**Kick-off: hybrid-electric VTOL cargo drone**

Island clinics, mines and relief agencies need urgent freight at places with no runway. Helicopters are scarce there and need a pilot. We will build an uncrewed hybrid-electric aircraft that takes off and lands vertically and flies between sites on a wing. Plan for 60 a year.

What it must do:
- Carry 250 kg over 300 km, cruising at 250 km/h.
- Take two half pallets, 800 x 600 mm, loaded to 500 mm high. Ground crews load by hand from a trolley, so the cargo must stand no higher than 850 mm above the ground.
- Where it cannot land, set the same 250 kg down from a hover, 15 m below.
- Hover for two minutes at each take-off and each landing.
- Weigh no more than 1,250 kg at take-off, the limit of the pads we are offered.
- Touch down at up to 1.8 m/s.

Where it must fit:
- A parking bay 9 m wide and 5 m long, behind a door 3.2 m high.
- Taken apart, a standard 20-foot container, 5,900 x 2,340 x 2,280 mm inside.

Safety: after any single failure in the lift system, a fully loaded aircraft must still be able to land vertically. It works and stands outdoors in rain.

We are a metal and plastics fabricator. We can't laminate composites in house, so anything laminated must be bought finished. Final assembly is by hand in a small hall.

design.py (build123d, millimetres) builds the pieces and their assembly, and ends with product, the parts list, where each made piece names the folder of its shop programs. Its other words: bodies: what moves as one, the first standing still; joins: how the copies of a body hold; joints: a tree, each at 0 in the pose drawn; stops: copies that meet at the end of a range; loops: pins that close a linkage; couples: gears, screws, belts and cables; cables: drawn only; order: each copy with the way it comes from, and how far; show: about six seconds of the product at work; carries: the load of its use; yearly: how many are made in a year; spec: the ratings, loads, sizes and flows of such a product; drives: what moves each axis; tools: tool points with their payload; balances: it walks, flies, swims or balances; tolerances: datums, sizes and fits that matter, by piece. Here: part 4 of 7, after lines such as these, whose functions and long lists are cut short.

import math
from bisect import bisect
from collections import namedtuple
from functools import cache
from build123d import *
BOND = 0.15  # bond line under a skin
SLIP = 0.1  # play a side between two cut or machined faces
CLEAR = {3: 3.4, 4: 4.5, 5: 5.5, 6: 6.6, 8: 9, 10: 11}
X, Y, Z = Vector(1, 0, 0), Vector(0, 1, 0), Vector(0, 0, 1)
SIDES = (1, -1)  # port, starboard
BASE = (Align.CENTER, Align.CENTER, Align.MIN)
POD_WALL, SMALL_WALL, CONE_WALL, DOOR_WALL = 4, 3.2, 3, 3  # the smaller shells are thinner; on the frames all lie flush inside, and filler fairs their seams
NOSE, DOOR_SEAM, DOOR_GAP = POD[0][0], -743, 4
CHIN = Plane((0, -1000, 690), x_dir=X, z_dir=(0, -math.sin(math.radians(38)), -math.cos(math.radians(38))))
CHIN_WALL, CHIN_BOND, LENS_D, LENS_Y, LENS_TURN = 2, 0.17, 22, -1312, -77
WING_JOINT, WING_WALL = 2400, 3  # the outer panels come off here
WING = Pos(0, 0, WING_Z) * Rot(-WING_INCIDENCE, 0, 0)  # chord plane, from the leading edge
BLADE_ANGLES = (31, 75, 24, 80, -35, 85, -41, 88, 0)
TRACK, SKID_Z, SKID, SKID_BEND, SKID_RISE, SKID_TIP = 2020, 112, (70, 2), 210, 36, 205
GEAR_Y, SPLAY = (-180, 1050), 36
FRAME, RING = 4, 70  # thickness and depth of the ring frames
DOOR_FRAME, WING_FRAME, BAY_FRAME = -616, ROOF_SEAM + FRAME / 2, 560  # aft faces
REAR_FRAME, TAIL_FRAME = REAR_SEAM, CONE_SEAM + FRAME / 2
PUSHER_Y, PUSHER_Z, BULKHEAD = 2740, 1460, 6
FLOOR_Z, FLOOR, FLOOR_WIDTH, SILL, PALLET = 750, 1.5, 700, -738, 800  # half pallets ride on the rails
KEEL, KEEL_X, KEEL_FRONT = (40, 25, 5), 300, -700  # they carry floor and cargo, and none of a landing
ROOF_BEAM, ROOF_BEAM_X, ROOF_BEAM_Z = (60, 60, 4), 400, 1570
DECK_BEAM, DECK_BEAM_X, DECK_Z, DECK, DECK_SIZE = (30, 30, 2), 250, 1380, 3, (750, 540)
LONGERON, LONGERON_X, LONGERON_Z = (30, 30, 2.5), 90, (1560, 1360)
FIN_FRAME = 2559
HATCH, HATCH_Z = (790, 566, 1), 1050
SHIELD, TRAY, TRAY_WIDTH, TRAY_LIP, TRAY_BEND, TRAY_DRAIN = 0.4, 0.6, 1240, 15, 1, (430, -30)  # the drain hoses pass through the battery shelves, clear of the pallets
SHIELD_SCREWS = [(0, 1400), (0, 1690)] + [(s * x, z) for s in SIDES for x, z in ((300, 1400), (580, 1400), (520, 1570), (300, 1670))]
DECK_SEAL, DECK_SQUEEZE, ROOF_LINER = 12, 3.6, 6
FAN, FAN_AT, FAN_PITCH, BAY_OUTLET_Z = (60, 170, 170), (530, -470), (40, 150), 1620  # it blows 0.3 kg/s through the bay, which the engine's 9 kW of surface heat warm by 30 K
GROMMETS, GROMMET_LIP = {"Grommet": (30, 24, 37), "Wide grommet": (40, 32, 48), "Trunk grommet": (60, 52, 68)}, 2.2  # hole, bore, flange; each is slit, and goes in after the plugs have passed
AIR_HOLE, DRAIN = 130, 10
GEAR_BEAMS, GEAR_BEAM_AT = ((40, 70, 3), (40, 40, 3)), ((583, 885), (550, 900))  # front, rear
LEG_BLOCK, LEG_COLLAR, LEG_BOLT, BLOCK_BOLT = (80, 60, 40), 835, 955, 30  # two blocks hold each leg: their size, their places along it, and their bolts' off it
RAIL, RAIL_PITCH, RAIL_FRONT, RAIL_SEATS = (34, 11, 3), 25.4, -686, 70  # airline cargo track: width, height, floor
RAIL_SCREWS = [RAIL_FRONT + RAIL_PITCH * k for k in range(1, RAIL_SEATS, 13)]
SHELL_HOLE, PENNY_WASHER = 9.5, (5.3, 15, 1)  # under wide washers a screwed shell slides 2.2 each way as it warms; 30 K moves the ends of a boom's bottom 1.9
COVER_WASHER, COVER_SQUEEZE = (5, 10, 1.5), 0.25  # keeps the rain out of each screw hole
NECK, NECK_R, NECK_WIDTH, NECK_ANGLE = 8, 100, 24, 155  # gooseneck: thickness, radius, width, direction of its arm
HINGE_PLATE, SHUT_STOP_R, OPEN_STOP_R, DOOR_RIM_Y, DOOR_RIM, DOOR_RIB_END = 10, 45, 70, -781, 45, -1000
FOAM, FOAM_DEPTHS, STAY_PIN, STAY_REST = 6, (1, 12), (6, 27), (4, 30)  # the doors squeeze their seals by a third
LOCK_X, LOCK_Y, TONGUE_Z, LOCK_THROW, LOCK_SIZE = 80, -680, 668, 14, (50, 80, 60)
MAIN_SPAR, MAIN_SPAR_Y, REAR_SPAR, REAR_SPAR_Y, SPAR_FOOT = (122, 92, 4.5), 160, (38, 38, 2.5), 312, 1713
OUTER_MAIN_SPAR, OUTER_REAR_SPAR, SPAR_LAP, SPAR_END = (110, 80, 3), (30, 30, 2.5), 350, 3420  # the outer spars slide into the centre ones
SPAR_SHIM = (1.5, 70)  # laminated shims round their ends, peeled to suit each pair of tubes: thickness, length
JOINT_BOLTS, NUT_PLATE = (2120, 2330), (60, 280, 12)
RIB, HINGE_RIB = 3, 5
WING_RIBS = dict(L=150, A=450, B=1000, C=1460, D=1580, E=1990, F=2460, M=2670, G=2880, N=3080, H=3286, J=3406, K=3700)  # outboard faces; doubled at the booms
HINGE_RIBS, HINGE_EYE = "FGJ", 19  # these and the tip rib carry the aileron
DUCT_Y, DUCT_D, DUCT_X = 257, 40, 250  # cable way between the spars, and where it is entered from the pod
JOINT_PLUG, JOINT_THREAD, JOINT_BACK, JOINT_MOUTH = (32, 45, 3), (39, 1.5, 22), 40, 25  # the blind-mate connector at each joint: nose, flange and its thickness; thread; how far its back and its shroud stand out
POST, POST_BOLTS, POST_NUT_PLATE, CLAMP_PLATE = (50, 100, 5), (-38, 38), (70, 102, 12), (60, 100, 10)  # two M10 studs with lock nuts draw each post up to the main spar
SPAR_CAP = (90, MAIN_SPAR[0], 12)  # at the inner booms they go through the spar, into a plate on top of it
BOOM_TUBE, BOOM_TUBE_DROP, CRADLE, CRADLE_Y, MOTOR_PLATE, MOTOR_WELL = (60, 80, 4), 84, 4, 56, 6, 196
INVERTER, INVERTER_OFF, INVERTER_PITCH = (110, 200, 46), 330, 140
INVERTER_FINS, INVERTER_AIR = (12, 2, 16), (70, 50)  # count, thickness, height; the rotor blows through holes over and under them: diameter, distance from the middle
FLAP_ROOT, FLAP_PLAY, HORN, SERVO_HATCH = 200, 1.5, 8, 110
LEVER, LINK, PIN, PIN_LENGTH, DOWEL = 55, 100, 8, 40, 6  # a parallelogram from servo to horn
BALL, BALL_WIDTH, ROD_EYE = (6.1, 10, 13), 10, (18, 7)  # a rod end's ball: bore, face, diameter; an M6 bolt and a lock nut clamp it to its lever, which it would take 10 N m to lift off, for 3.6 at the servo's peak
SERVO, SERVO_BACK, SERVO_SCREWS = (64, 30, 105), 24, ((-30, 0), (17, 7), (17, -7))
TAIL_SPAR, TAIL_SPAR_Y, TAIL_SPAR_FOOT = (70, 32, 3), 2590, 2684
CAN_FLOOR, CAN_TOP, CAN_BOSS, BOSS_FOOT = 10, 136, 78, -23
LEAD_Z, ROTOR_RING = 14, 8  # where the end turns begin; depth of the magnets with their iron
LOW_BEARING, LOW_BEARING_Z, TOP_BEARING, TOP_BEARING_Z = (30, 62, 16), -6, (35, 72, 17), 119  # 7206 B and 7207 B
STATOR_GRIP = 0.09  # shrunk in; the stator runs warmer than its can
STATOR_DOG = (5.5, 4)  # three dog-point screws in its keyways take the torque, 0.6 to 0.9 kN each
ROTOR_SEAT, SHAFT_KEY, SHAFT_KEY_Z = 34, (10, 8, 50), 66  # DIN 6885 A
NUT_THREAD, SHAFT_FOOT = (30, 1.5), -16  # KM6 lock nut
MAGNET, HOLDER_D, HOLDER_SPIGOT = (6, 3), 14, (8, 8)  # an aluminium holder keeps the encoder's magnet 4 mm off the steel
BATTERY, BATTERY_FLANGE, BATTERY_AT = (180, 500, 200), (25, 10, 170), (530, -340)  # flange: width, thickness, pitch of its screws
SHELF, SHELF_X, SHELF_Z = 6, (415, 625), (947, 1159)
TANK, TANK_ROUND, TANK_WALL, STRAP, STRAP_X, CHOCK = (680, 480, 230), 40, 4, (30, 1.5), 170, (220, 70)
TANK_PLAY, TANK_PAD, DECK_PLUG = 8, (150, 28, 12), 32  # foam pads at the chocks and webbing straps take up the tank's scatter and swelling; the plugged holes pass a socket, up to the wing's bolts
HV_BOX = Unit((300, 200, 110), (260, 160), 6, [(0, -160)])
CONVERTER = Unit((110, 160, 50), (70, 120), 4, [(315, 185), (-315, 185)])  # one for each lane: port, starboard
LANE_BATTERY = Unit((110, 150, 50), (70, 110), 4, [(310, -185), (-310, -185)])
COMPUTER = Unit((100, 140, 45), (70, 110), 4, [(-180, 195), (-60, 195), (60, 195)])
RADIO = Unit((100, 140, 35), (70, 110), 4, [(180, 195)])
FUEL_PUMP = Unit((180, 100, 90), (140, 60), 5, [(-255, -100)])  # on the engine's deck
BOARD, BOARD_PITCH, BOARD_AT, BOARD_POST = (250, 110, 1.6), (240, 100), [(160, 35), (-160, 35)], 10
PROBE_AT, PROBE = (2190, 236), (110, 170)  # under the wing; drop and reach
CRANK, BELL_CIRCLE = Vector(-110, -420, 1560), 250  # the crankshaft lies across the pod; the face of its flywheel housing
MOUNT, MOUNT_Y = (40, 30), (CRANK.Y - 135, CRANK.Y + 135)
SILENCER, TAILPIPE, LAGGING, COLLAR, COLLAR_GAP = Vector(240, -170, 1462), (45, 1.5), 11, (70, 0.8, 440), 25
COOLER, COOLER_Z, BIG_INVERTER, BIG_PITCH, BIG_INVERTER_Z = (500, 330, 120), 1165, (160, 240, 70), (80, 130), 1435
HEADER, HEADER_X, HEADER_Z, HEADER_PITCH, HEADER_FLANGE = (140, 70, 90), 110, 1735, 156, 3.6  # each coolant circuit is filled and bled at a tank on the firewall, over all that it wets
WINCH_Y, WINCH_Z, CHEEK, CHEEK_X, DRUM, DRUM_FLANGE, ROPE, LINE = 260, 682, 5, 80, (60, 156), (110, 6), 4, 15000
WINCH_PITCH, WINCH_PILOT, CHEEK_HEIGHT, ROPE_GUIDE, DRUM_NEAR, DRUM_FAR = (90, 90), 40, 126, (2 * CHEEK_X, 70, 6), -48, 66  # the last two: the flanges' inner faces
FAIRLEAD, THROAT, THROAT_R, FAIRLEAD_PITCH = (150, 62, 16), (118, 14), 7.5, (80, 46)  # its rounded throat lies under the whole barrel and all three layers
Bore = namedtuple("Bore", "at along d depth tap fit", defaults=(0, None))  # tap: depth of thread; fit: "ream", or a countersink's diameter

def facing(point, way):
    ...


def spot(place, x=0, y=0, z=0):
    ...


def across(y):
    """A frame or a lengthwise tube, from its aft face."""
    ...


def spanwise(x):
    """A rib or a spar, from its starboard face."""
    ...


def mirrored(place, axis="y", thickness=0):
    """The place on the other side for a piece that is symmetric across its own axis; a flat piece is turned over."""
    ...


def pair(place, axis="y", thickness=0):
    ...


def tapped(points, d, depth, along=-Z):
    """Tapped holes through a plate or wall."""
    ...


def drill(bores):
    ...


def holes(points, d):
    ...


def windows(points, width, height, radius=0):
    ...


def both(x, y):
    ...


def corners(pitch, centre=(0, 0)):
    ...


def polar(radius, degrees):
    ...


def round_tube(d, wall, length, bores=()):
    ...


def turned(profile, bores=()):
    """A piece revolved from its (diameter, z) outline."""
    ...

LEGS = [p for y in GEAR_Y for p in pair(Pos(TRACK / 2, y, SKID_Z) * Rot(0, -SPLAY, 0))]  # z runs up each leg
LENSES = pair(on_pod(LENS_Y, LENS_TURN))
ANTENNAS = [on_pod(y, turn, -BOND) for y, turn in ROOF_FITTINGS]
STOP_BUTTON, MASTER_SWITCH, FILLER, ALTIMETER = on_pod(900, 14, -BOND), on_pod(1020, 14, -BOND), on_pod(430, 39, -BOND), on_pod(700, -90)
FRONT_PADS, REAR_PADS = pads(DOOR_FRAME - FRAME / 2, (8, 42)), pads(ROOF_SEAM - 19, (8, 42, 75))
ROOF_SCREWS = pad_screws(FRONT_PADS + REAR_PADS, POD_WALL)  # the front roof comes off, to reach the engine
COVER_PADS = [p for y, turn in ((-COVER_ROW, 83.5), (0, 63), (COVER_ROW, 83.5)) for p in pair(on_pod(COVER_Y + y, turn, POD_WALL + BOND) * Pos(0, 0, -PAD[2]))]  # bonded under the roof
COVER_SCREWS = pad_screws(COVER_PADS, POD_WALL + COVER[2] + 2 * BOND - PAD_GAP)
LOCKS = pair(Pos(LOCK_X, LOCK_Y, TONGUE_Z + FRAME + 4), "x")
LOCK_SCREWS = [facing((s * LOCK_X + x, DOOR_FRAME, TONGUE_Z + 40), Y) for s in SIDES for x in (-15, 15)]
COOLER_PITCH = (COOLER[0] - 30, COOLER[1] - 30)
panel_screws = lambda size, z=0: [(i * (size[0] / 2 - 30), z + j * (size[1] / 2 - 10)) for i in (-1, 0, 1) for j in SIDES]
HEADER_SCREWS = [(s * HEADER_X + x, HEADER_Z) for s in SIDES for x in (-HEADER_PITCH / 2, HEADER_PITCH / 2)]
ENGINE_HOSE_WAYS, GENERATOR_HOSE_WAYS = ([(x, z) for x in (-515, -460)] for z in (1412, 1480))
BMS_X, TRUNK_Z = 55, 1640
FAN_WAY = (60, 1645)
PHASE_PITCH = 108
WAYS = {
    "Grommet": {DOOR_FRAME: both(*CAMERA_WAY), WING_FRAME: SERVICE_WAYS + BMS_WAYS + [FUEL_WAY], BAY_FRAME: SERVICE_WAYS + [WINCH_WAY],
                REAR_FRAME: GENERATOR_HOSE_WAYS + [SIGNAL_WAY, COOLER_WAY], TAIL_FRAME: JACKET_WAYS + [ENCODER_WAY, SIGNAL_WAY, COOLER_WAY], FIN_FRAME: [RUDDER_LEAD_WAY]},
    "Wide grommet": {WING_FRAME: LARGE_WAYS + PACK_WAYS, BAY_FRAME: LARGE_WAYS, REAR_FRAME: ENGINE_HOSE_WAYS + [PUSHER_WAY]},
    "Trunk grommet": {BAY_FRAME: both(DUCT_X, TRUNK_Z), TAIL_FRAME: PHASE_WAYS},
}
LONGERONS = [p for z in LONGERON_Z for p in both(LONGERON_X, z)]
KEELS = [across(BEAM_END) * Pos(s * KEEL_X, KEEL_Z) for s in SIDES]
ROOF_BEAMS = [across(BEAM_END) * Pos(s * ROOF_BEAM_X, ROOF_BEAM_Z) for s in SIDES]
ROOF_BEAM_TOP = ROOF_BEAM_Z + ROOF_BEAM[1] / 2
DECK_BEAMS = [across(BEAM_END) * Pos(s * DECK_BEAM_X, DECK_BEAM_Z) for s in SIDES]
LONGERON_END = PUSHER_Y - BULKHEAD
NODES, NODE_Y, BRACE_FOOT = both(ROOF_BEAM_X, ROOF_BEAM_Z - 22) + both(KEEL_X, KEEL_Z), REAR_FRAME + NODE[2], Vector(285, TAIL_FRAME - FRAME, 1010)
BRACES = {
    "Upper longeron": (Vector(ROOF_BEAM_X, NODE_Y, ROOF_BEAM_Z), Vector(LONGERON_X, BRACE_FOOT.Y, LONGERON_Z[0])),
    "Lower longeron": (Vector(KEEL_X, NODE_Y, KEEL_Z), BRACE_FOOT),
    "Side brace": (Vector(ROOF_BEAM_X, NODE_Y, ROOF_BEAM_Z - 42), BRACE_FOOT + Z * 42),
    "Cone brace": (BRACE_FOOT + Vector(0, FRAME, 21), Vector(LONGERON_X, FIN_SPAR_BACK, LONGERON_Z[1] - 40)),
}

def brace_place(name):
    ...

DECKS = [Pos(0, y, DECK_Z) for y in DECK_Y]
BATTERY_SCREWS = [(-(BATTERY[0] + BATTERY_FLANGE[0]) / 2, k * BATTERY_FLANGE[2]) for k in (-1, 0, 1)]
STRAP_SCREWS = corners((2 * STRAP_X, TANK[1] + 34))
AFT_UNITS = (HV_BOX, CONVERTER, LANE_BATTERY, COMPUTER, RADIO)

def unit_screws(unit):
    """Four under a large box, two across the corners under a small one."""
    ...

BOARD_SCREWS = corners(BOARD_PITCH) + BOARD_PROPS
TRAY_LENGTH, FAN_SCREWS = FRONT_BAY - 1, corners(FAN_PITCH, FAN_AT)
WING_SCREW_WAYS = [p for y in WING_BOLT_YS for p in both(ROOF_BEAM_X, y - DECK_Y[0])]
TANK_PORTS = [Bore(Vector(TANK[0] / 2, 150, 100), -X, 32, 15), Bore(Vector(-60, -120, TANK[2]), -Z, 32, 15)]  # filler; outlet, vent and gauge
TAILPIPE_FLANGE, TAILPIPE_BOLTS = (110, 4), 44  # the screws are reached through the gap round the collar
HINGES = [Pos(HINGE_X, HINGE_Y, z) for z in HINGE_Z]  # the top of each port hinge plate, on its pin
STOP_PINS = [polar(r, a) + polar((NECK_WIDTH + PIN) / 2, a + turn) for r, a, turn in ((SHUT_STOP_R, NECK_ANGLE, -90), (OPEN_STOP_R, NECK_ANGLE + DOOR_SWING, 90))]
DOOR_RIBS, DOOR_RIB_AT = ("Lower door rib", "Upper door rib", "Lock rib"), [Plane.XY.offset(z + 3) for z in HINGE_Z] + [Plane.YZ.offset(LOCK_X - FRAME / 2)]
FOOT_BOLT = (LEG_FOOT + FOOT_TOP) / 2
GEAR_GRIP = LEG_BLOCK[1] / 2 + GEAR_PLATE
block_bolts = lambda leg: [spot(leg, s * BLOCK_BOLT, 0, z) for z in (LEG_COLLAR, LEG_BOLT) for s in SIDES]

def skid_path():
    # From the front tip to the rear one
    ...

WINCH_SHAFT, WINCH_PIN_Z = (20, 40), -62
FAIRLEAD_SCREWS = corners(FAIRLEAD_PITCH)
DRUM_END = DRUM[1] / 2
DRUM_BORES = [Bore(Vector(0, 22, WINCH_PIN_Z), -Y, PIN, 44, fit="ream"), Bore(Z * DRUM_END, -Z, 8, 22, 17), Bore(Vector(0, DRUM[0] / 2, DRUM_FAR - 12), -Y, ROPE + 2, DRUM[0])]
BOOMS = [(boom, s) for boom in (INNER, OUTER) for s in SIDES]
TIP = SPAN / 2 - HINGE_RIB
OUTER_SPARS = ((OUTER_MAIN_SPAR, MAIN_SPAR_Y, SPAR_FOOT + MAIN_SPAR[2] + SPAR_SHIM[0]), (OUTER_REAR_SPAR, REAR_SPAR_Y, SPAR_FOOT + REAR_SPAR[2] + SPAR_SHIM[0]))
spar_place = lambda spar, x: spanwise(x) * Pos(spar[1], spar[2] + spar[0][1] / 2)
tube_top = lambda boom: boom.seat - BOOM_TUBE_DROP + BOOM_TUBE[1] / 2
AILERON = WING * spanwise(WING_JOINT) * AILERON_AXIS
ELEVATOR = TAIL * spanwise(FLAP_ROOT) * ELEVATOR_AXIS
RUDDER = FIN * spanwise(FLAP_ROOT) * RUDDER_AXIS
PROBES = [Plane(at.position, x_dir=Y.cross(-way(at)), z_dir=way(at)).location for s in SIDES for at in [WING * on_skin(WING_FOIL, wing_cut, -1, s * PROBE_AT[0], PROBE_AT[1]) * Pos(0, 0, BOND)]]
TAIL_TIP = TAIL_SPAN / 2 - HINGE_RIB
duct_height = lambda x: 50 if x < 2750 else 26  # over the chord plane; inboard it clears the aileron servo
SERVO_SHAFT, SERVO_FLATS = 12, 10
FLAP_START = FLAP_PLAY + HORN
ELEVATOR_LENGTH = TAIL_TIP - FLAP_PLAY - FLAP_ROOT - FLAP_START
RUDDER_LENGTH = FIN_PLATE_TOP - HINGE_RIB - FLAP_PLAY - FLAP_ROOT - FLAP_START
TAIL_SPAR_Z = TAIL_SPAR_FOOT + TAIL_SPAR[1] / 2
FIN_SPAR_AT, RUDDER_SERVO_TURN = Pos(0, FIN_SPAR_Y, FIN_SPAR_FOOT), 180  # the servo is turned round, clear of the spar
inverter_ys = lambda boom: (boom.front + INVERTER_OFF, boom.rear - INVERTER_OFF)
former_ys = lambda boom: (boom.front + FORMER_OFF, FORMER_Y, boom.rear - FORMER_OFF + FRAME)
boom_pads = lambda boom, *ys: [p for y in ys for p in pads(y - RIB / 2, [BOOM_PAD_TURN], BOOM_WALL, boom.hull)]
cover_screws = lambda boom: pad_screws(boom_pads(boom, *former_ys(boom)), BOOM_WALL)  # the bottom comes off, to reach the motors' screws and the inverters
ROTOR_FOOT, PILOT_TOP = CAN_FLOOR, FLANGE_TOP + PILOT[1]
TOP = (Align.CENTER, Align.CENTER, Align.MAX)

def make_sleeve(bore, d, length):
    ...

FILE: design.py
BEARING_NUT = (45, 7)


def make_bearing_nut():
    with BuildPart() as part:
        add(make_sleeve(NUT_THREAD[0], *BEARING_NUT))
        with PolarLocations(BEARING_NUT[0] / 2, 4):
            Box(4, 5, BEARING_NUT[1], align=BASE, mode=Mode.SUBTRACT)
    return part.part


def make_encoder_magnet():
    return turned([(0, 0), (MAGNET[0], 0), MAGNET, (0, MAGNET[1])])


def make_stator(can):
    """Laminations with two potted three-phase windings; their terminal blocks, and the ports of the pusher's cooling tubes, lie under the rotor."""
    (foot, top), stack, out, inner = can.stack, can.stator + STATOR_GRIP, can.stator - 6, can.bore + 4
    end, keyway = top + foot - LEAD_Z, (foot + top - STATOR_DOG[0]) / 2
    with BuildPart() as part:
        add(turned([(inner, LEAD_Z), (out, LEAD_Z), (out, foot), (can.stator - 2, foot), (stack, foot + 1), (stack, top), (out, top), (out, end),
                    (inner, end), (inner, top), (can.bore, top), (can.bore, foot), (inner, foot)]))
        with Locations((0, 0, LEAD_Z)):
            with PolarLocations(can.lead_r - can.lead_d / 2 - 1, can.ways):
                Box(inner / 2 + 4 + can.lead_d / 2 - can.lead_r, can.lead_d + 4, foot - LEAD_Z - 2, align=(Align.MIN, Align.CENTER, Align.MIN))
        with Locations((0, 0, keyway)):
            with PolarLocations(can.stator / 2, 3, 30):
                Box(6.4, STATOR_DOG[0] + SLIP, top - keyway, align=BASE, mode=Mode.SUBTRACT)
    return part.part


def make_rotor(can):
    """A magnet ring on a keyed hub, which also spaces the two bearings."""
    (foot, top), d, ring, web = can.stack, can.bore - 2, can.bore - 2 - 2 * ROTOR_RING, sum(can.stack) / 2
    with BuildPart() as part:
        add(turned([(ROTOR_SEAT, ROTOR_FOOT), (43, ROTOR_FOOT), (48, ROTOR_FOOT + 5), (48, web - 4), (ring, web - 2), (ring, foot), (d, foot), (d, top), (ring, top),
                    (ring, web + 2), (48, web + 4), (48, TOP_BEARING_Z), (ROTOR_SEAT + 2, TOP_BEARING_Z), (ROTOR_SEAT, TOP_BEARING_Z - 1)]))
        with Locations((ROTOR_SEAT / 2, 0, 0)):
            Box(6.6, SHAFT_KEY[0] + 0.04, CAN_TOP, align=BASE, mode=Mode.SUBTRACT)
    return part.part


SOCKET, UNIT_THREAD = 14, 12  # how far a circular connector stands out; depth of a case's tapped holes
Socket = namedtuple("Socket", "at way d")
on_top = lambda size, points, d: [Socket(Vector(x, y, size[2]), Z, d) for x, y in points]
on_end = lambda size, end, xs, z, d: [Socket(Vector(x, end * size[1] / 2, z), Y * end, d) for x in xs]
on_side = lambda size, side, ys, z, d: [Socket(Vector(side * size[0] / 2, y, z), X * side, d) for y in ys]
under = lambda points, d: tapped([(x, y, 0) for x, y in points], d, UNIT_THREAD, Z)


def plugs(sockets):
    for s in sockets:
        with Locations(facing(s.at - s.way * 4, s.way)):
            Cylinder(s.d / 2, SOCKET + 4, align=BASE)


def make_case(size, sockets, bores):
    """A sealed unit with a lid, its plugged connectors and tapped feet."""
    with BuildPart() as part:
        with BuildSketch():
            RectangleRounded(*size[:2], 6)
        extrude(amount=size[2] - 5)
        with BuildSketch(Plane.XY.offset(size[2] - 5)):
            RectangleRounded(size[0] - 4, size[1] - 4, 5)
        extrude(amount=5)
        plugs(sockets)
        drill(bores)
    return part.part


Case = namedtuple("Case", "size sockets bores")
unit_case = lambda unit, sockets: Case(unit.size, sockets, under(corners(unit.pitch), unit.screw))
HV_CASE = unit_case(HV_BOX, on_top(HV_BOX.size, [(s * x, y) for s in SIDES for x in (100, 130) for y in (-70, -35)], 24)  # rotors
                    + [socket for s in SIDES for socket in on_side(HV_BOX.size, s, (45, -10), 70, 32)] + on_side(HV_BOX.size, -1, [-65], 70, 36)  # packs, generator
                    + on_top(HV_BOX.size, [(0, 60)], 36) + on_top(HV_BOX.size, [(110, 60)], 16) + on_end(HV_BOX.size, 1, (95, -95, 40, -40, 130), 70, 16)  # pusher, cooler, converters, lanes, winch
                    + on_top(HV_BOX.size, [(FAN_WAY[0], -20)], 14))  # fan
CONVERTER_CASE = unit_case(CONVERTER, on_top(CONVERTER.size, [(0, -30), (0, -60)], 16))  # 28 V, 700 V
LANE_BATTERY_CASE = unit_case(LANE_BATTERY, on_end(LANE_BATTERY.size, 1, [0], 22, 16))
COMPUTER_CASE = unit_case(COMPUTER, on_top(COMPUTER.size, [(x, -45) for x in (30, -30, 0)], 16))  # lanes, camera
RADIO_CASE = unit_case(RADIO, on_top(RADIO.size, [(x, -45) for x in (36, 18, 0, -18, -36)], 12))  # lanes, antennas
FUEL_CASE = unit_case(FUEL_PUMP, on_top(FUEL_PUMP.size, [(60, 0), (60, -30), (0, 0), (-30, 0)], 12))  # in, out, lanes
INVERTER_CASE = Case(INVERTER, on_end(INVERTER, -1, (-28, 28), 28, 20) + on_end(INVERTER, -1, [0], 28, 10) + on_end(INVERTER, 1, (-14, 14), 28, 24) + on_end(INVERTER, 1, (-40, 40), 28, 12),
                     under([(0, s * INVERTER_PITCH / 2) for s in SIDES], 5))  # windings, encoder, two supplies, lanes
BIG_CASE = Case(BIG_INVERTER, on_end(BIG_INVERTER, 1, (PHASE_PITCH / 2, -PHASE_PITCH / 2), 50, 30) + on_end(BIG_INVERTER, 1, [0], 50, 10) + on_top(BIG_INVERTER, [(0, 0)], 36) + on_top(BIG_INVERTER, [(40, 80)], 12)
                + on_top(BIG_INVERTER, [(-40, -80)], 14) + on_end(BIG_INVERTER, -1, [PHASE_PITCH / 2], 50, 14) + on_top(BIG_INVERTER, [(-10, -80)], 12),
                under(corners(BIG_PITCH), 5))  # windings, encoder, supply, lane A, coolant, lane B
BATTERY_SOCKETS = [socket for s in SIDES for x, z, d in ((0, 0, 32), (BMS_X, -6, 11), (BMS_X, 6, 11)) for socket in on_end(BATTERY, s, [x], BATTERY[2] / 2 + z, d)]  # power, lanes


def make_lift_inverter():
    count, thickness, height = INVERTER_FINS
    with BuildPart() as part:
        add(make_case(*INVERTER_CASE))
        with Locations((0, 0, INVERTER[2])):
            with GridLocations((INVERTER[0] - 14) / (count - 1), 0, count, 1):
                Box(thickness, INVERTER[1] - 14, height, align=BASE)
    return part.part


def make_battery():
    """It slides onto its shelf from the cargo bay. With connectors at each end, the spare ones capped, one pack serves either side."""
    with BuildPart() as part:
        add(make_case(BATTERY, BATTERY_SOCKETS, []))
        with Locations((-BATTERY[0] / 2, 0)):
            Box(BATTERY_FLANGE[0], BATTERY[1] - 100, BATTERY_FLANGE[1], align=(Align.MAX, Align.CENTER, Align.MIN))
        drill([Bore(Vector(p), Z, CLEAR[6], BATTERY_FLANGE[1]) for p in BATTERY_SCREWS])
    return part.part


ENGINE = Pos(CRANK)
ENGINE_FOOT, BELL_D, GENERATOR, GENERATOR_FLANGE = 9, 270, (226, 170), 8
ENGINE_FEET = [Vector(s * DECK_BEAM_X, y, DECK_Z + TRAY + MOUNT[1]) - CRANK for y in MOUNT_Y for s in SIDES]
EXHAUST = SILENCER - CRANK
BELL_BOLTS = [Vector(0, p.X, p.Y) for p in (polar(BELL_CIRCLE / 2, 60 * k + 30) for k in range(6))]
ENGINE_BORES = tapped(BELL_BOLTS, 8, 16, X) + tapped([EXHAUST + Y * s * TAILPIPE_BOLTS for s in SIDES], 6, UNIT_THREAD, -X)
ENGINE_SOCKETS = ([Socket(Vector(30, y, ENGINE_HOSE_WAYS[0][1] - CRANK.Z), -X, 32) for y in (180, 220)] + [Socket(Vector(50, y, 150), -X, 12) for y in (85, 30, 0)]
                  + [Socket(Vector(45, 200, -60), Z, 14), Socket(Vector(105, -28, 125), Z, 8)])  # coolant, fuel, both lanes, fill line at the pump, bleed on top of the jacket
GENERATOR_SOCKETS = ([Socket(Vector(-GENERATOR[1], y, z), -X, d) for y, z, d in ((-50, -76, 22), (0, -76, 22), (50, -70, 36), (60, 40, 12), (-20, 70, 12))]
                     + [Socket(Vector(-40, GENERATOR[0] / 2, 0), Y, 14), Socket(Vector(-90, 22, GENERATOR[0] / 2 - 3), Z, 8)])  # coolant, output, both lanes, fill line, bleed on top of the jacket


def make_engine():
    """Two liquid-cooled rotor housings between three plates, with air box, bearers and silencer, from the face of the flywheel housing."""
    with BuildPart() as part:
        for x, length, size in ((30, 300, (270, 230, 80)), (60, 90, (290, 250, 110)), (190, 90, (290, 250, 110))):
            with BuildSketch(Plane.YZ.offset(x)):
                RectangleRounded(*size)
            extrude(amount=length)
        with Locations(facing((0, 0, 0), X)):
            Cylinder(BELL_D / 2, 32, align=BASE)
            Cylinder(80, 390, align=BASE)
        with Locations((180, 50, 135)):
            Box(260, 130, 70)
        for foot in ENGINE_FEET[::2]:
            with Locations((-CRANK.X, foot.Y, foot.Z)):
                Box(2 * DECK_BEAM_X + 50, 40, ENGINE_FOOT, align=BASE)
            with Locations((180, 0.88 * foot.Y, foot.Z)):
                Box(290, 20, 80, align=BASE)
            with Locations((-CRANK.X, 1.1 * foot.Y, foot.Z)):
                Box(2 * DECK_BEAM_X - 40, 10, 30, align=BASE)
        with Locations((45, 188, -114)):
            Box(30, 108, 108)
        with Locations(facing(EXHAUST, -X)):
            Cylinder(55, 260, align=BASE)
        with Locations(*[facing((x, EXHAUST.Y, -80), -Y) for x in (122, 235)]):
            Cylinder(20, 170, align=BASE)
        plugs(ENGINE_SOCKETS)
        drill(ENGINE_BORES + [Bore(foot, Z, CLEAR[8], ENGINE_FOOT) for foot in ENGINE_FEET] + [Bore(Vector(), X, 32, 32), Bore(EXHAUST, -X, TAILPIPE[0] - 3, 150)])
    return part.part


def make_generator():
    """Its splined shaft enters the coupling on the engine's flywheel; its inverter is in the end cover."""
    d, length = GENERATOR
    with BuildPart() as part:
        add(turned([(0, -30), (30, -30), (32, -29), (32, 0), (BELL_D, 0), (BELL_D, GENERATOR_FLANGE), (d, GENERATOR_FLANGE), (d, length - 6), (d - 12, length), (0, length)]), rotation=(0, -90, 0))
        plugs(GENERATOR_SOCKETS)
        drill([Bore(p, -X, CLEAR[8], GENERATOR_FLANGE) for p in BELL_BOLTS])
    return part.part


MOUNT_PLATE, MOUNT_THREAD = 2, 8


def make_mount_plate():
    return turned([(0, MOUNT_THREAD), (8, MOUNT_THREAD), (8, 0), (MOUNT[0] - 0.6, 0), (MOUNT[0] - 0.6, MOUNT_PLATE), (12.5, MOUNT_PLATE), (12.5, MOUNT_THREAD + 1), (0, MOUNT_THREAD + 1)])


def make_mount_rubber():
    half = [(0, MOUNT_THREAD + 1), (12.5, MOUNT_THREAD + 1), (12.5, MOUNT_PLATE), (MOUNT[0], MOUNT_PLATE)]
    return turned(half + [(d, MOUNT[1] - z) for d, z in half[::-1]])


COOLER_BORES = under(corners(COOLER_PITCH), 5)
COOLER_SOCKETS = [Socket(Vector(s * 220, y, COOLER[2]), Z, d) for s, y, d in (
    (-1, -100, 32), (-1, -30, 32), (-1, 50, 22), (-1, 110, 22), (1, 125, 14), (1, 80, 14), (1, -40, 16), (1, -100, 10), (1, 0, 10), (1, 35, 10))]  # engine, generator, pusher, supply, lane B, two links


def make_cooler():
    """Two cores behind a guarded fan, between two header tanks; one holds the pump of the cool circuit."""
    with BuildPart() as part:
        with BuildSketch():
            RectangleRounded(*COOLER[:2], 10)
        extrude(amount=COOLER[2])
        with BuildSketch(Plane.XY.offset(COOLER[2])):
            Circle(150)
            Circle(50, mode=Mode.SUBTRACT)
        extrude(amount=-50, mode=Mode.SUBTRACT)
        with GridLocations(0, 16, 1, 17):
            Box(380, 9, COOLER[2] - 45, align=BASE, mode=Mode.SUBTRACT)
        plugs(COOLER_SOCKETS)
        drill(COOLER_BORES)
    return part.part


FAN_BORES = under(corners(FAN_PITCH), 5)
FAN_SOCKETS = [Socket(Vector(0, FAN[1] / 2, 140), Y, 14)]


def make_bay_fan():
    """Its snout looks at the inlet; a guard of rings shuts each end."""
    with BuildPart() as part:
        Box(*FAN, align=BASE)
        with Locations(facing((-FAN[0] / 2, 0, FAN[2] / 2), X)):
            Cylinder(AIR_HOLE / 2 + 6, FAN[0] + 24, align=BASE)
            for radius in range(26, AIR_HOLE // 2, 10):
                add(round_tube(2 * radius + 16, 8, FAN[0] + 24), mode=Mode.SUBTRACT)
        with Locations((0, 0, FAN[2] / 2)):
            Box(FAN[0], FAN[1], 6)
        plugs(FAN_SOCKETS)
        drill(FAN_BORES)
    return part.part


HEADER_SOCKETS = [Socket(Vector(-30, -23, HEADER[2]), Z, 14), Socket(Vector(30, 22, HEADER[2]), Z, 8)]  # fill line, bleed line


def make_header_tank():
    """From its flange, with the pressure cap on top."""
    with BuildPart() as part:
        with BuildSketch():
            RectangleRounded(HEADER_PITCH + 16, 40, 6)
            holes(both(HEADER_PITCH / 2, 0), CLEAR[5])
        extrude(amount=HEADER_FLANGE)
        with BuildSketch():
            RectangleRounded(*HEADER[:2], 12)
        extrude(amount=HEADER[2])
        with Locations(facing((0, HEADER[1] / 2, HEADER[2] / 2), Y)):
            add(turned([(0, 0), (32, 0), (32, 8), (44, 8), (44, 16), (38, 18), (0, 18)]))
        plugs(HEADER_SOCKETS)
    return part.part


def make_cargo_rail():
    width, height, floor = RAIL
    seats_at = [(0, RAIL_FRONT + RAIL_PITCH * k) for k in range(RAIL_SEATS)]
    with BuildPart() as part:
        with BuildSketch(Plane.XZ.offset(RAIL_PITCH / 2 - RAIL_FRONT)):
            Rectangle(width, height, align=(Align.CENTER, Align.MIN))
            windows([(0, floor + 2.5)], 21, 5)
            windows([(0, height)], 10.5, height)
        extrude(amount=-RAIL_PITCH * RAIL_SEATS)
        with BuildSketch(Plane.XY.offset(floor)):
            with Locations(*seats_at):
                Circle(10)
        extrude(amount=height, mode=Mode.SUBTRACT)
        drill([Bore(Vector(0, y, floor), -Z, CLEAR[5], floor, fit=11.2) for y in RAIL_SCREWS])
    return part.part


LOCK_BACK = DOOR_FRAME - FRAME - LOCK_Y
LOCK_BORES = tapped([(x, LOCK_BACK, LOCK_SCREWS[0].position.Z - LOCKS[0].position.Z) for x in (-15, 15)], 5, UNIT_THREAD, -Y)
LOCK_SOCKETS = [Socket(Vector(s * LOCK_SIZE[0] / 2, 25, 30), X * s, 10) for s in SIDES]


def make_lock_case():
    with BuildPart() as part:
        with Locations((0, LOCK_BACK - LOCK_SIZE[1] / 2)):
            Box(*LOCK_SIZE, align=BASE)
        add(turned([(0, 0), (10.1, 0), (10.1, 20), (16.1, 20), (16.1, 30 + LOCK_THROW), (0, 30 + LOCK_THROW)]), mode=Mode.SUBTRACT)
        plugs(LOCK_SOCKETS)
        drill(LOCK_BORES)
    return part.part


def make_lock_bolt():
    return turned([(0, -LOCK_THROW), (6, -LOCK_THROW), (10, 3 - LOCK_THROW), (10, 20), (16, 20), (16, 30), (0, 30)])


SERVO_BORES = tapped([(x, y, -HINGE_RIB) for x, y in SERVO_SCREWS], 4, 8)
SERVO_SOCKETS = [Socket(Vector(x, 0, -HINGE_RIB - SERVO[2]), -Z, 10) for x in (-15, -2)]  # the second is capped, except at the rudder
SERVO_TIP = FLAP_PLAY + HORN - 0.2
SERVO_SHAFT_BORES = tapped([Z * SERVO_TIP], 5, 12)


def servo_spindle(play):
    """The output's length inside the case, with its last gear."""
    return turned([(0, -40 - play), (24 + play, -40 - play), (24 + play, -25 + play), (SERVO_SHAFT + play, -25 + play), (SERVO_SHAFT + play, FLAP_PLAY), (0, FLAP_PLAY)])


def make_servo_case():
    """From the outboard face of the rib that it is screwed to."""
    with BuildPart() as part:
        with BuildSketch(Plane.XY.offset(-HINGE_RIB)):
            with Locations((SERVO_BACK - SERVO[0] / 2, 0)):
                RectangleRounded(*SERVO[:2], 5)
        extrude(amount=-SERVO[2])
        Cylinder(8, HINGE_RIB, align=TOP)
        add(servo_spindle(0.06), mode=Mode.SUBTRACT)
        plugs(SERVO_SOCKETS)
        drill(SERVO_BORES)
    return part.part


def make_servo_output():
    with BuildPart() as part:
        add(servo_spindle(0))
        with BuildSketch():
            RegularPolygon(SERVO_FLATS / 2 + 0.01, 6, major_radius=False)
        extrude(amount=SERVO_TIP)
        drill(SERVO_SHAFT_BORES)
    return part.part


def ball_outline(play=0):
    """From face to face."""
    _, face, d = BALL
    return [(face + play, 0), (d + play, 3.5), (d + play, BALL_WIDTH - 3.5), (face + play, BALL_WIDTH)]


def make_rod_end_ball():
    return turned([(BALL[0], 0)] + ball_outline() + [(BALL[0], BALL_WIDTH)])


def make_pushrod():
    with BuildPart() as part:
        with Locations(facing((0, 0, BALL_WIDTH / 2), X)):
            Cylinder(3.25, LINK, align=BASE)
        with Locations((0, 0, BALL_WIDTH / 2), (LINK, 0, BALL_WIDTH / 2)):
            Cylinder(ROD_EYE[0] / 2, ROD_EYE[1])
        with Locations((0, 0, 0), (LINK, 0, 0)):
            add(turned([(0, 0)] + ball_outline(0.08) + [(0, BALL_WIDTH)]), mode=Mode.SUBTRACT)
    return part.part


WINCH_FACE, WINCH_FLANGE = -CHEEK_X - CHEEK, 8
WINCH_SOCKETS = [Socket(Vector(225, y, WINCH_FACE - 46), X, d) for y, d in ((-4, 16), (10, 10))]  # power, signal


def winch_spindle(play):
    """The output shaft with its worm wheel."""
    shaft, tip = WINCH_SHAFT[0] + play, WINCH_SHAFT[1] - DRUM_END - 2
    return turned([(0, WINCH_FACE - 55 - play), (70 + play, WINCH_FACE - 55 - play), (70 + play, WINCH_FACE - 35 + play), (shaft, WINCH_FACE - 35 + play), (shaft, tip - 1), (shaft - 2, tip), (0, tip)])


def make_winch_gearmotor():
    with BuildPart() as part:
        with BuildSketch(Plane.XY.offset(WINCH_FACE)):
            RectangleRounded(WINCH_PITCH[0] + 20, WINCH_PITCH[1] + 20, 8)
            holes(corners(WINCH_PITCH), CLEAR[6])
        extrude(amount=-WINCH_FLANGE)
        with Locations((0, 0, WINCH_FACE + 4)):
            Cylinder(WINCH_PILOT / 2, 10, align=TOP)
        with Locations((0, 0, WINCH_FACE)):
            Cylinder(48, 88, align=TOP)
        with Locations(facing((0, 0, WINCH_FACE - 46), X)):
            Cylinder(35, 225, align=BASE)
        add(winch_spindle(0.06), mode=Mode.SUBTRACT)
        plugs(WINCH_SOCKETS)
    return part.part


def make_winch_output():
    with BuildPart() as part:
        add(winch_spindle(0))
        drill([DRUM_BORES[0]])
    return part.part


def make_fairlead():
    with BuildPart() as part:
        with BuildSketch():
            SlotOverall(*FAIRLEAD[:2])
            SlotOverall(*THROAT, mode=Mode.SUBTRACT)
        extrude(amount=-FAIRLEAD[2])
        fillet([edge for face in part.faces().filter_by(Plane.XY) for edge in face.inner_wires()[0].edges()], THROAT_R)
        drill([Bore(Vector(p), -Z, CLEAR[5], FAIRLEAD[2]) for p in FAIRLEAD_SCREWS])
    return part.part


def make_cargo_hook():
    """A swivel with a rope stop, and a hook with its catch."""
    with BuildPart() as part:
        add(turned([(0, 0), (14, 0), (30, -8), (30, -22), (16, -30), (0, -30)]))
        with BuildSketch(Plane.YZ):
            with Locations((0, -54)):
                Circle(27)
                holes([(2, 2)], 32)
            windows([(25, -42)], 12, 16)
        extrude(amount=7, both=True)
    return part.part

def make_camera():
    return turned([(0, -50), (LENS_D - 2 * SLIP, -50), (LENS_D - 2 * SLIP, 3), (LENS_D - 5, 3), (LENS_D - 6, 2), (0, 3)])


ANTENNA = (64, 116, 16)


def make_antenna():
    with BuildPart() as part:
        with BuildSketch():
            SlotOverall(ANTENNA[1], ANTENNA[0], rotation=90)
        extrude(amount=ANTENNA[2])
        fillet(part.faces().sort_by(Axis.Z)[-1].edges(), 8)
        Cylinder(5.8, 20, align=TOP)
    return part.part


def make_pitot_probe():
    """A foot, a mast, and a tube that looks along +y."""
    drop, reach = PROBE
    with BuildPart() as part:
        with BuildSketch():
            SlotOverall(70, 30, rotation=90)
        extrude(amount=3)
        with BuildSketch():
            SlotOverall(32, 8, rotation=90)
        extrude(amount=drop)
        with Locations(facing((0, -20, drop), Y)):
            add(turned([(0, 0), (12, 0), (12, reach), (6, reach + 20), (3, reach + 20), (3, reach), (0, reach)]))
        Cylinder(5.8, 15, align=TOP)
    return part.part


MASTER_SOCKETS = [Socket(Vector(x, y, -50), -Z, 14) for x, y in corners((18, 18))]


def make_master_switch():
    """Its key is out."""
    with BuildPart() as part:
        add(turned([(0, -50), (49.6, -50), (49.6, 0), (66, 0), (66, 2), (58, 5), (20, 5), (20, -10), (0, -10)]))
        plugs(MASTER_SOCKETS)
    return part.part


BREATHER = Socket(Vector(-21, 0, -22), -Z, 6)


def make_fuel_filler():
    with BuildPart() as part:
        add(turned([(0, -8), (20, -8), (20, -50), (26, -50), (26, -22), (49.6, -22), (49.6, 0), (76, 0), (76, 2), (58, 4), (56, 3), (54, 4), (0, 4)]))
        plugs([BREATHER])
    return part.part


WELD_FLANGE, SPIGOT = [(31.7, -8), (31.7, 0), (56, 0), (56, 4)], 28  # spin-welded into a hole of 32
TANK_HEAD_SOCKETS = [Socket(Vector(x, -14, 17), -Y, 8) for x in (-9, 0, 9)]  # fuel, gauge, vent


def make_filler_spigot():
    return turned([(20, -8)] + WELD_FLANGE + [(26, 4), (26, SPIGOT), (20, SPIGOT)])


def make_tank_head():
    dip = TANK_WALL + 6 - TANK[2]
    with BuildPart() as part:
        add(turned([(0, 10), (6, 10), (6, dip), (8, dip), (8, -8)] + WELD_FLANGE + [(36, 4), (36, 26), (0, 26)]))
        plugs(TANK_HEAD_SOCKETS)
    return part.part


def make_stay_pin():
    """With its pull ring."""
    d, length = STAY_PIN
    with BuildPart() as part:
        add(turned([(0, -length), (d - 2, -length), (d, 1 - length), (d, 0), (10, 0), (10, 2), (d, 2), (d, 10), (0, 10)]))
        with Locations(facing((0, 0, 19), Y)):
            Torus(11.75, 0.75)
    return part.part


STOP_TRAVEL = 5


def make_stop_button_body():
    return turned([(0, -45), (20, -45), (20, -14), (22, -14), (22, 0), (29.5, 0), (29.5, 11), (18.2, 11), (18.2, 10 - STOP_TRAVEL - 6), (0, 10 - STOP_TRAVEL - 6)])


def make_stop_button_head():
    return turned([(0, 4), (18, 4), (18, 20), (40, 20), (40, 29), (34, 36), (22, 39), (0, 39)])


def joint_connector(front):
    """From the face of its rib, in whose hole it floats until its ring nut is tight."""
    (_, flange, thickness), (thread, _, length) = JOINT_PLUG, JOINT_THREAD
    return turned([(0, -JOINT_BACK), (thread - 2, -JOINT_BACK), (thread - 2, -length), (thread, -length), (thread, 0), (flange, 0), (flange, thickness)] + front)


def make_wing_socket():
    bore = JOINT_PLUG[0] + 0.6
    return joint_connector([(bore + 6, JOINT_PLUG[2]), (bore + 6, JOINT_MOUTH), (bore + 4, JOINT_MOUTH), (bore, JOINT_MOUTH - 4), (bore, 5), (0, 5)])


def make_wing_plug():
    nose, reach = JOINT_PLUG[0], WING_RIBS["F"] - HINGE_RIB - WING_JOINT - 6
    return joint_connector([(nose, JOINT_PLUG[2]), (nose, reach - 2), (nose - 2, reach), (0, reach)])


def make_grommet(hole, bore, flange):
    half = [(bore, 0), (bore + 2, -GROMMET_LIP), (flange - 2, -GROMMET_LIP), (flange, 0), (hole, 0)]
    return turned(half + [(d, FRAME - z) for d, z in half[::-1]])


def make_blanking_plug(d, wall):
    return turned([(0, 0), (d - 8, 0), (d - 8, -wall - 2), (d + 2, -wall - 2), (d + 5, -wall), (d, -wall), (d, 0), (d + 10, 0), (d + 6, 1.5), (0, 1.5)])


def make_skid_plug():
    bore = SKID[0] - 2 * SKID[1] + 1  # squeezed into the tube
    return turned([(0, 0), (bore - 12, 0), (bore - 12, -20), (bore - 3, -20), (bore, -17), (bore, 0), (SKID[0], 0), (SKID[0], 3), (SKID[0] - 8, 6), (0, 6)])


# ======== Where each copy stands. Copies are listed unit by unit, port before starboard

FLIP = Rot(180, 0, 0)
ORIGIN = [Pos()]
within = lambda places, *inner: [outer * at for outer in places for at in inner]
rising = lambda z: Pos(0, 0, z)
sided = lambda places, axis="y", thickness=0: places + [mirrored(at, axis, thickness) for at in places]
upon = lambda points, z: [Pos(p[0], p[1], z) for p in map(tuple, points)]
beneath = lambda points, z: [at * FLIP for at in upon(points, z)]
MOTOR_SPOTS = [(boom, s, y) for boom, s in BOOMS for y in (boom.front, boom.rear)]
LIFTS = [Pos(s * boom.x, y, boom.seat) * Rot(0, s * boom.cant, 0) for boom, s, y in MOTOR_SPOTS]
MOTORS = LIFTS + [Pos(0, PUSHER_Y, PUSHER_Z) * Rot(-90, 0, 0)]
SHAFTS = [at * Rot(0, 0, angle) for at, angle in zip(MOTORS, BLADE_ANGLES)]
HANDS = [1 if s * boom.cant * y > 0 else -1 for boom, s, y in MOTOR_SPOTS]  # 1: anticlockwise from above; so each rotor's torque and its cant yaw the aircraft the same way
BOOM_AT = [Pos(s * boom.x, 0, 0) for boom, s in BOOMS]
boom_places = lambda kind, *inner: within([at for at, (boom, _) in zip(BOOM_AT, BOOMS) if boom is kind], *inner)
INVERTERS = [Pos(s * boom.x, y, tube_top(boom)) * Rot(0, 0, turn) for boom, s in BOOMS for y, turn in zip(inverter_ys(boom), (0, 180))]
cradle = lambda boom, s, y: Pos(s * boom.x, y + s * boom.cant / abs(boom.cant) * CRADLE / 2, boom.seat) * Rot(0, 0, 0 if s * boom.cant > 0 else 180) * across(0)
WING_POSTS = [Pos(s * ROOF_BEAM_X, MAIN_SPAR_Y, ROOF_BEAM_TOP) for s in SIDES]
BOOM_POSTS = [Pos(s * boom.x, MAIN_SPAR_Y, tube_top(boom)) for boom, s in BOOMS]
CLAMPS, WING_CLAMPS = within(BOOM_POSTS, rising(-BOOM_TUBE[1]) * FLIP), within(WING_POSTS, rising(-ROOF_BEAM[1]) * FLIP)
POST_NUTS = within(CLAMPS, *upon([(0, y) for y in POST_BOLTS], CLAMP_PLATE[2]))
studs_at = lambda x, z: upon([(s * x, MAIN_SPAR_Y - y) for s in SIDES for y in POST_BOLTS], z)
SPAR_CAP_TOP, POST_NUT_TOP = SPAR_FOOT + MAIN_SPAR[1] + SPAR_CAP[2], OUTER_SPARS[0][2] + OUTER_MAIN_SPAR[2] + POST_NUT_PLATE[2]
on_booms = lambda places: [at * inner for at, (boom, _) in zip(BOOM_AT, BOOMS) for inner in places(boom)]
FLAPS = [AILERON, AILERON, ELEVATOR, ELEVATOR, RUDDER]
STARBOARD_FLAPS = (1, 3)
FLAP_RANGES = (20, 20, 25, 25, 25)


def on_flaps(*inner, axis="y", thickness=0, which=range(5)):
    """The same places at each control surface, mirrored on the starboard side."""
    return [mirrored(FLAPS[k] * at, axis, thickness) if k in STARBOARD_FLAPS else FLAPS[k] * at for k in which for at in inner]


SERVO_AT, ROD_Z = Pos(-LINK, 0), FLAP_PLAY + HORN
LEVERS, AILERONS, TAIL_FLAPS = (-LEVER, -LEVER, LEVER, LEVER, -LEVER), (0, 1), (2, 3, 4)
on_levers = lambda place, **more: [at for k, y in enumerate(LEVERS) for at in on_flaps(place(y), which=[k], **more)]
on_servos = lambda *inner: on_flaps(*within([SERVO_AT], *inner), which=range(4)) + on_flaps(*within([SERVO_AT * Rot(0, 0, RUDDER_SERVO_TURN)], *inner), which=[4])
FLAP_ENDS = [TIP - WING_JOINT - FLAP_PLAY] * 2 + [ELEVATOR_LENGTH + FLAP_START] * 2 + [RUDDER_LENGTH + FLAP_START]
at_tips = lambda inner, which=range(5): [at for k in which for at in on_flaps(rising(FLAP_ENDS[k]) * inner, which=[k])]
HINGE_BUSHES = [rising(WING_RIBS[letter] - WING_JOINT) * (rising(-HINGE_RIB) * FLIP if letter == "G" else Pos()) for letter in HINGE_RIBS]  # each flange faces its lug
spar_shims = lambda spar: sided([spar_place(spar, x - SPAR_SHIM[1] / 2) for x in JOINT_BOLTS], "x")
in_duct = lambda x: WING * spanwise(x) * Pos(DUCT_Y, duct_height(x))
JOINT_SOCKETS, JOINT_PLUGS = pair(in_duct(WING_JOINT)), pair(in_duct(WING_RIBS["F"] - HINGE_RIB) * FLIP)
TAIL_ENDS = pair(spanwise(TAIL_TIP) * Pos(TAIL_SPAR_Y, TAIL_SPAR_Z))
FEET = [at for y in GEAR_Y for at in pair(Pos(TRACK / 2, y, SKID_Z) * across(0), "z")]
SKID_AT = [Pos(s * TRACK / 2, 0, 0) for s in SIDES]
SKID_TIPS = [facing(tip, tip - knee) for tip, knee in (skid_path()[:2], skid_path()[:-3:-1])]
LEG_BOLTS, BLOCK_BOLTS = [spot(at, z=LEG_BOLT) for at in LEGS], [p for at in LEGS for p in block_bolts(at)]
CLEATS = [at for y, (x, z), beam in zip(GEAR_Y, GEAR_BEAM_AT, GEAR_BEAMS) for at in pair(spanwise(x - beam[0] / 2) * Pos(y, z))]  # on each beam's inboard side
FOOT_BOLTS = [spot(at, z=FOOT_BOLT) for at in LEGS]
NECKS = sided([at * rising(1) for at in HINGES], "z", NECK)
PIVOTS = sided(HINGES)
BATTERIES = [Pos(s * BATTERY_AT[0], BATTERY_AT[1], z) * Rot(0, 0, 90 - 90 * s) for s in SIDES for z in SHELF_Z]
TANK_AT = DECKS[0] * rising(DECK)
units = lambda unit: within(DECKS[1:], *upon(unit.at, DECK))
unit_fixings = lambda *kinds: within(DECKS[1:], *beneath([p for unit in kinds for p in unit_screws(unit)], 0))
BOARDS = within(DECKS[1:], *upon(BOARD_AT, DECK + BOARD_POST))  # lane A to port, lane B to starboard
MOUNTS = [ENGINE * Pos(foot) for foot in ENGINE_FEET]
TAILPIPE_AT = Pos(SILENCER) * spanwise(0)
COOLER_AT, BIG_INVERTER_AT = across(TAIL_FRAME - FRAME) * Pos(0, COOLER_Z), across(TAIL_FRAME - FRAME) * Pos(0, BIG_INVERTER_Z) * Rot(0, 0, 90)
SHIELD_AT, FRONT_SHIELD_AT, FAN_PLACE = across(WING_FRAME - FRAME), across(DOOR_FRAME + SHIELD), Pos(*FAN_AT, DECK_Z + TRAY)
HEADERS = within([SHIELD_AT], *upon(both(HEADER_X, HEADER_Z), SHIELD))  # the engine's circuit, and the cool one
HATCH_AT = across(REAR_FRAME - FRAME) * Pos(0, HATCH_Z)
ENCODERS = [at * Rot(0, 0, 180 * (k % 2)) for k, at in enumerate(MOTORS)]  # each lead leaves toward its inverter
rib_places = lambda surface, x, thickness: pair(surface * spanwise(x - thickness), "z", thickness)

AT = {
    "Port door": ORIGIN, "Starboard door": ORIGIN, "Front roof": ORIGIN, "Front belly": ORIGIN, "Cabin roof": ORIGIN, "Cabin belly": ORIGIN,
    "Port aft shell": ORIGIN, "Starboard aft shell": ORIGIN, "Port tail cone": ORIGIN, "Starboard tail cone": ORIGIN, "Port root fairing": ORIGIN, "Starboard root fairing": ORIGIN,
    "Centre nose fairing": ORIGIN, "Port nose fairing": ORIGIN, "Starboard nose fairing": ORIGIN,
    "Port rear strap": ORIGIN, "Starboard rear strap": ORIGIN, "Port cone strap": ORIGIN, "Starboard cone strap": ORIGIN, "Avionics cover": ORIGIN,
    "Cover washer": COVER_SCREWS, "Cover screw": within(COVER_SCREWS, rising(COVER_WASHER[2] - COVER_SQUEEZE)),
    "Port chin panel": [CHIN.location], "Starboard chin panel": [CHIN.location], "Port chin blister": ORIGIN, "Starboard chin blister": ORIGIN,
    "Roof seal": [across(DOOR_SEAM)], "Sill seal": [across(DOOR_SEAM)], "Seam seal": [spanwise(DOOR_GAP / 2 - FOAM)],
    "Door frame": [across(DOOR_FRAME)], "Wing frame": [across(WING_FRAME)], "Bay frame": [across(BAY_FRAME)], "Rear frame": [across(REAR_FRAME)],
    "Tail frame": [across(TAIL_FRAME)], "Fin frame": [across(FIN_FRAME)], "Pusher bulkhead": [across(PUSHER_Y)],
    **{name: [across(y) * at for y, points in ways.items() for at in upon(points, 0)] for name, ways in WAYS.items()},
    "Heat shield": [SHIELD_AT], "Front shield": [FRONT_SHIELD_AT], "Shield screw": within([SHIELD_AT], *upon(SHIELD_SCREWS, SHIELD)) + within([FRONT_SHIELD_AT], *beneath(SHIELD_SCREWS, 0)),
    "Roof liner": ORIGIN, "Deck seal": pair(rising(DECK_Z + TRAY_LIP - DECK_SEAL), "z", DECK_SEAL), "Bay fan": [FAN_PLACE], "Fan screw": beneath(FAN_SCREWS, DECK_Z),
    "Header tank": HEADERS, "Header tank screw": within([SHIELD_AT], *upon(HEADER_SCREWS, SHIELD + HEADER_FLANGE)),
    "Rear hatch": [HATCH_AT], "Hatch screw": within([HATCH_AT], *upon(panel_screws(HATCH), HATCH[2])),
    "Keel beam": KEELS, "Roof beam": ROOF_BEAMS, "Deck beam": DECK_BEAMS,
    "Node plate": within([across(NODE_Y)], *upon(NODES, 0)), **{name: pair(brace_place(name)) for name in BRACES},
    "Cone longeron": within([across(LONGERON_END)], *upon(LONGERONS, 0)),
    "Fin deck": [rising(z + LONGERON[1] / 2) for z in LONGERON_Z], "Cone web": pair(spanwise(LONGERON_X + LONGERON[0] / 2), "z", RIB),
    "Roof washer": ROOF_SCREWS, "Roof screw": within(ROOF_SCREWS, rising(PENNY_WASHER[2])), "Boom washer": on_booms(cover_screws), "Boom cover screw": within(on_booms(cover_screws), rising(PENNY_WASHER[2])),
    "Screw pad": FRONT_PADS + REAR_PADS + COVER_PADS + on_booms(lambda boom: boom_pads(boom, *former_ys(boom))),
    "Cargo floor": [rising(FLOOR_Z)], "Cargo rail": upon(both(KEEL_X, 0), FLOOR_Z + FLOOR),
    "Rail screw": [Pos(s * KEEL_X, y, FLOOR_Z + FLOOR + RAIL[2]) for s in SIDES for y in RAIL_SCREWS],
    "Engine deck": [rising(DECK_Z)], "Tank deck": DECKS[:1], "Avionics deck": DECKS[1:], "Battery shelf": sided([rising(z - SHELF) for z in SHELF_Z], "z", SHELF),
    # Energy and avionics
    "Battery": BATTERIES, "Battery screw": within(BATTERIES, *upon(BATTERY_SCREWS, BATTERY_FLANGE[1])),
    "Fuel tank": [TANK_AT], "Tank chock": pair(TANK_AT * spanwise(TANK[0] / 2 + TANK_PLAY), "z", FRAME), "Tank strap": within([TANK_AT], *upon(both(STRAP_X, 0), 0)),
    "Tank pad": pair(TANK_AT * spanwise(TANK[0] / 2 + TANK_PLAY - TANK_PAD[2]) * Pos(0, (TANK_ROUND + CHOCK[1]) / 2), "z", TANK_PAD[2]), "Deck plug": within(DECKS[:1], *beneath(WING_SCREW_WAYS, 0)),
    "Filler spigot": [TANK_AT * facing(TANK_PORTS[0].at, X)], "Tank head": [TANK_AT * Pos(TANK_PORTS[1].at)],
    "Strap screw": within([TANK_AT], *upon(STRAP_SCREWS, STRAP[1])), "Strap nut": within([TANK_AT], *beneath(STRAP_SCREWS, -DECK)),
    "Distribution box": units(HV_BOX), "Converter": units(CONVERTER), "Lane battery": units(LANE_BATTERY), "Flight computer": units(COMPUTER), "Radio": units(RADIO),
    "Distribution box screw": unit_fixings(HV_BOX), "Avionics screw": unit_fixings(*AFT_UNITS[1:]),
    "Fuel pump": upon(FUEL_PUMP.at, DECK_Z + TRAY), "Fuel pump screw": beneath(unit_screws(FUEL_PUMP), DECK_Z),
    "Safety board": BOARDS, "Board spacer": within(BOARDS, *upon(BOARD_SCREWS, -BOARD_POST)), "Board screw": within(BOARDS, *upon(BOARD_SCREWS, BOARD[2])),
    "Antenna": ANTENNAS, "Camera": LENSES, "Altimeter": [ALTIMETER], "Pitot probe": PROBES, "Fuel filler": [FILLER], "Master switch": [MASTER_SWITCH],
    "Stop button body": [STOP_BUTTON], "Stop button head": [STOP_BUTTON], "Stop button nut": [STOP_BUTTON * rising(-POD_WALL - 2 * BOND) * FLIP],
    # Power plant
    "Engine": [ENGINE], "Generator": [ENGINE], "Generator screw": [ENGINE * facing(p - X * GENERATOR_FLANGE, -X) for p in BELL_BOLTS],
    "Mount plate": within(MOUNTS, rising(-MOUNT[1]), FLIP), "Mount rubber": within(MOUNTS, rising(-MOUNT[1])),
    "Mount screw": within(MOUNTS, rising(-MOUNT[1] - TRAY - DECK_BEAM[2]) * FLIP), "Engine screw": within(MOUNTS, rising(ENGINE_FOOT)),
    "Tailpipe flange": [TAILPIPE_AT], **{name: [TAILPIPE_AT * rising(TAILPIPE_FLANGE[1])] for name in ("Tailpipe", "Exhaust lagging", "Exhaust collar")},
    "Tailpipe screw": within([TAILPIPE_AT], *upon(both(TAILPIPE_BOLTS, 0), TAILPIPE_FLANGE[1])),
    "Cooler": [COOLER_AT], "Cooler screw": within([COOLER_AT], *beneath(corners(COOLER_PITCH), -FRAME)),
    "Pusher inverter": [BIG_INVERTER_AT], "Pusher inverter screw": within([BIG_INVERTER_AT], *beneath(corners(BIG_PITCH), -FRAME)),
    # Doors
    "Door rim": pair(across(DOOR_RIM_Y), "z", FRAME), "Hinge plate": sided(within(HINGES, rising(-HINGE_PLATE)), "z", HINGE_PLATE), "Gooseneck": NECKS,
    "Door bush": within(PIVOTS, rising(1) * FLIP), "Door pivot": PIVOTS, "Stop pin": sided(within(HINGES, *upon(STOP_PINS, -HINGE_PLATE))),
    **{name: pair(plane.location, "z", FRAME) for name, plane in zip(DOOR_RIBS, DOOR_RIB_AT)}, "Stay pin": sided([HINGES[0] * Pos(STAY_REST)]),
    "Lock tongue": upon(both(LOCK_X, LOCK_Y), TONGUE_Z), "Lock case": LOCKS, "Lock bolt": LOCKS, "Lock screw": LOCK_SCREWS,
    # Landing gear
    **{f"{name} gear plate": [across(y + GEAR_GRIP), across(y - LEG_BLOCK[1] / 2)] for name, y in zip(("Front", "Rear"), GEAR_Y)},
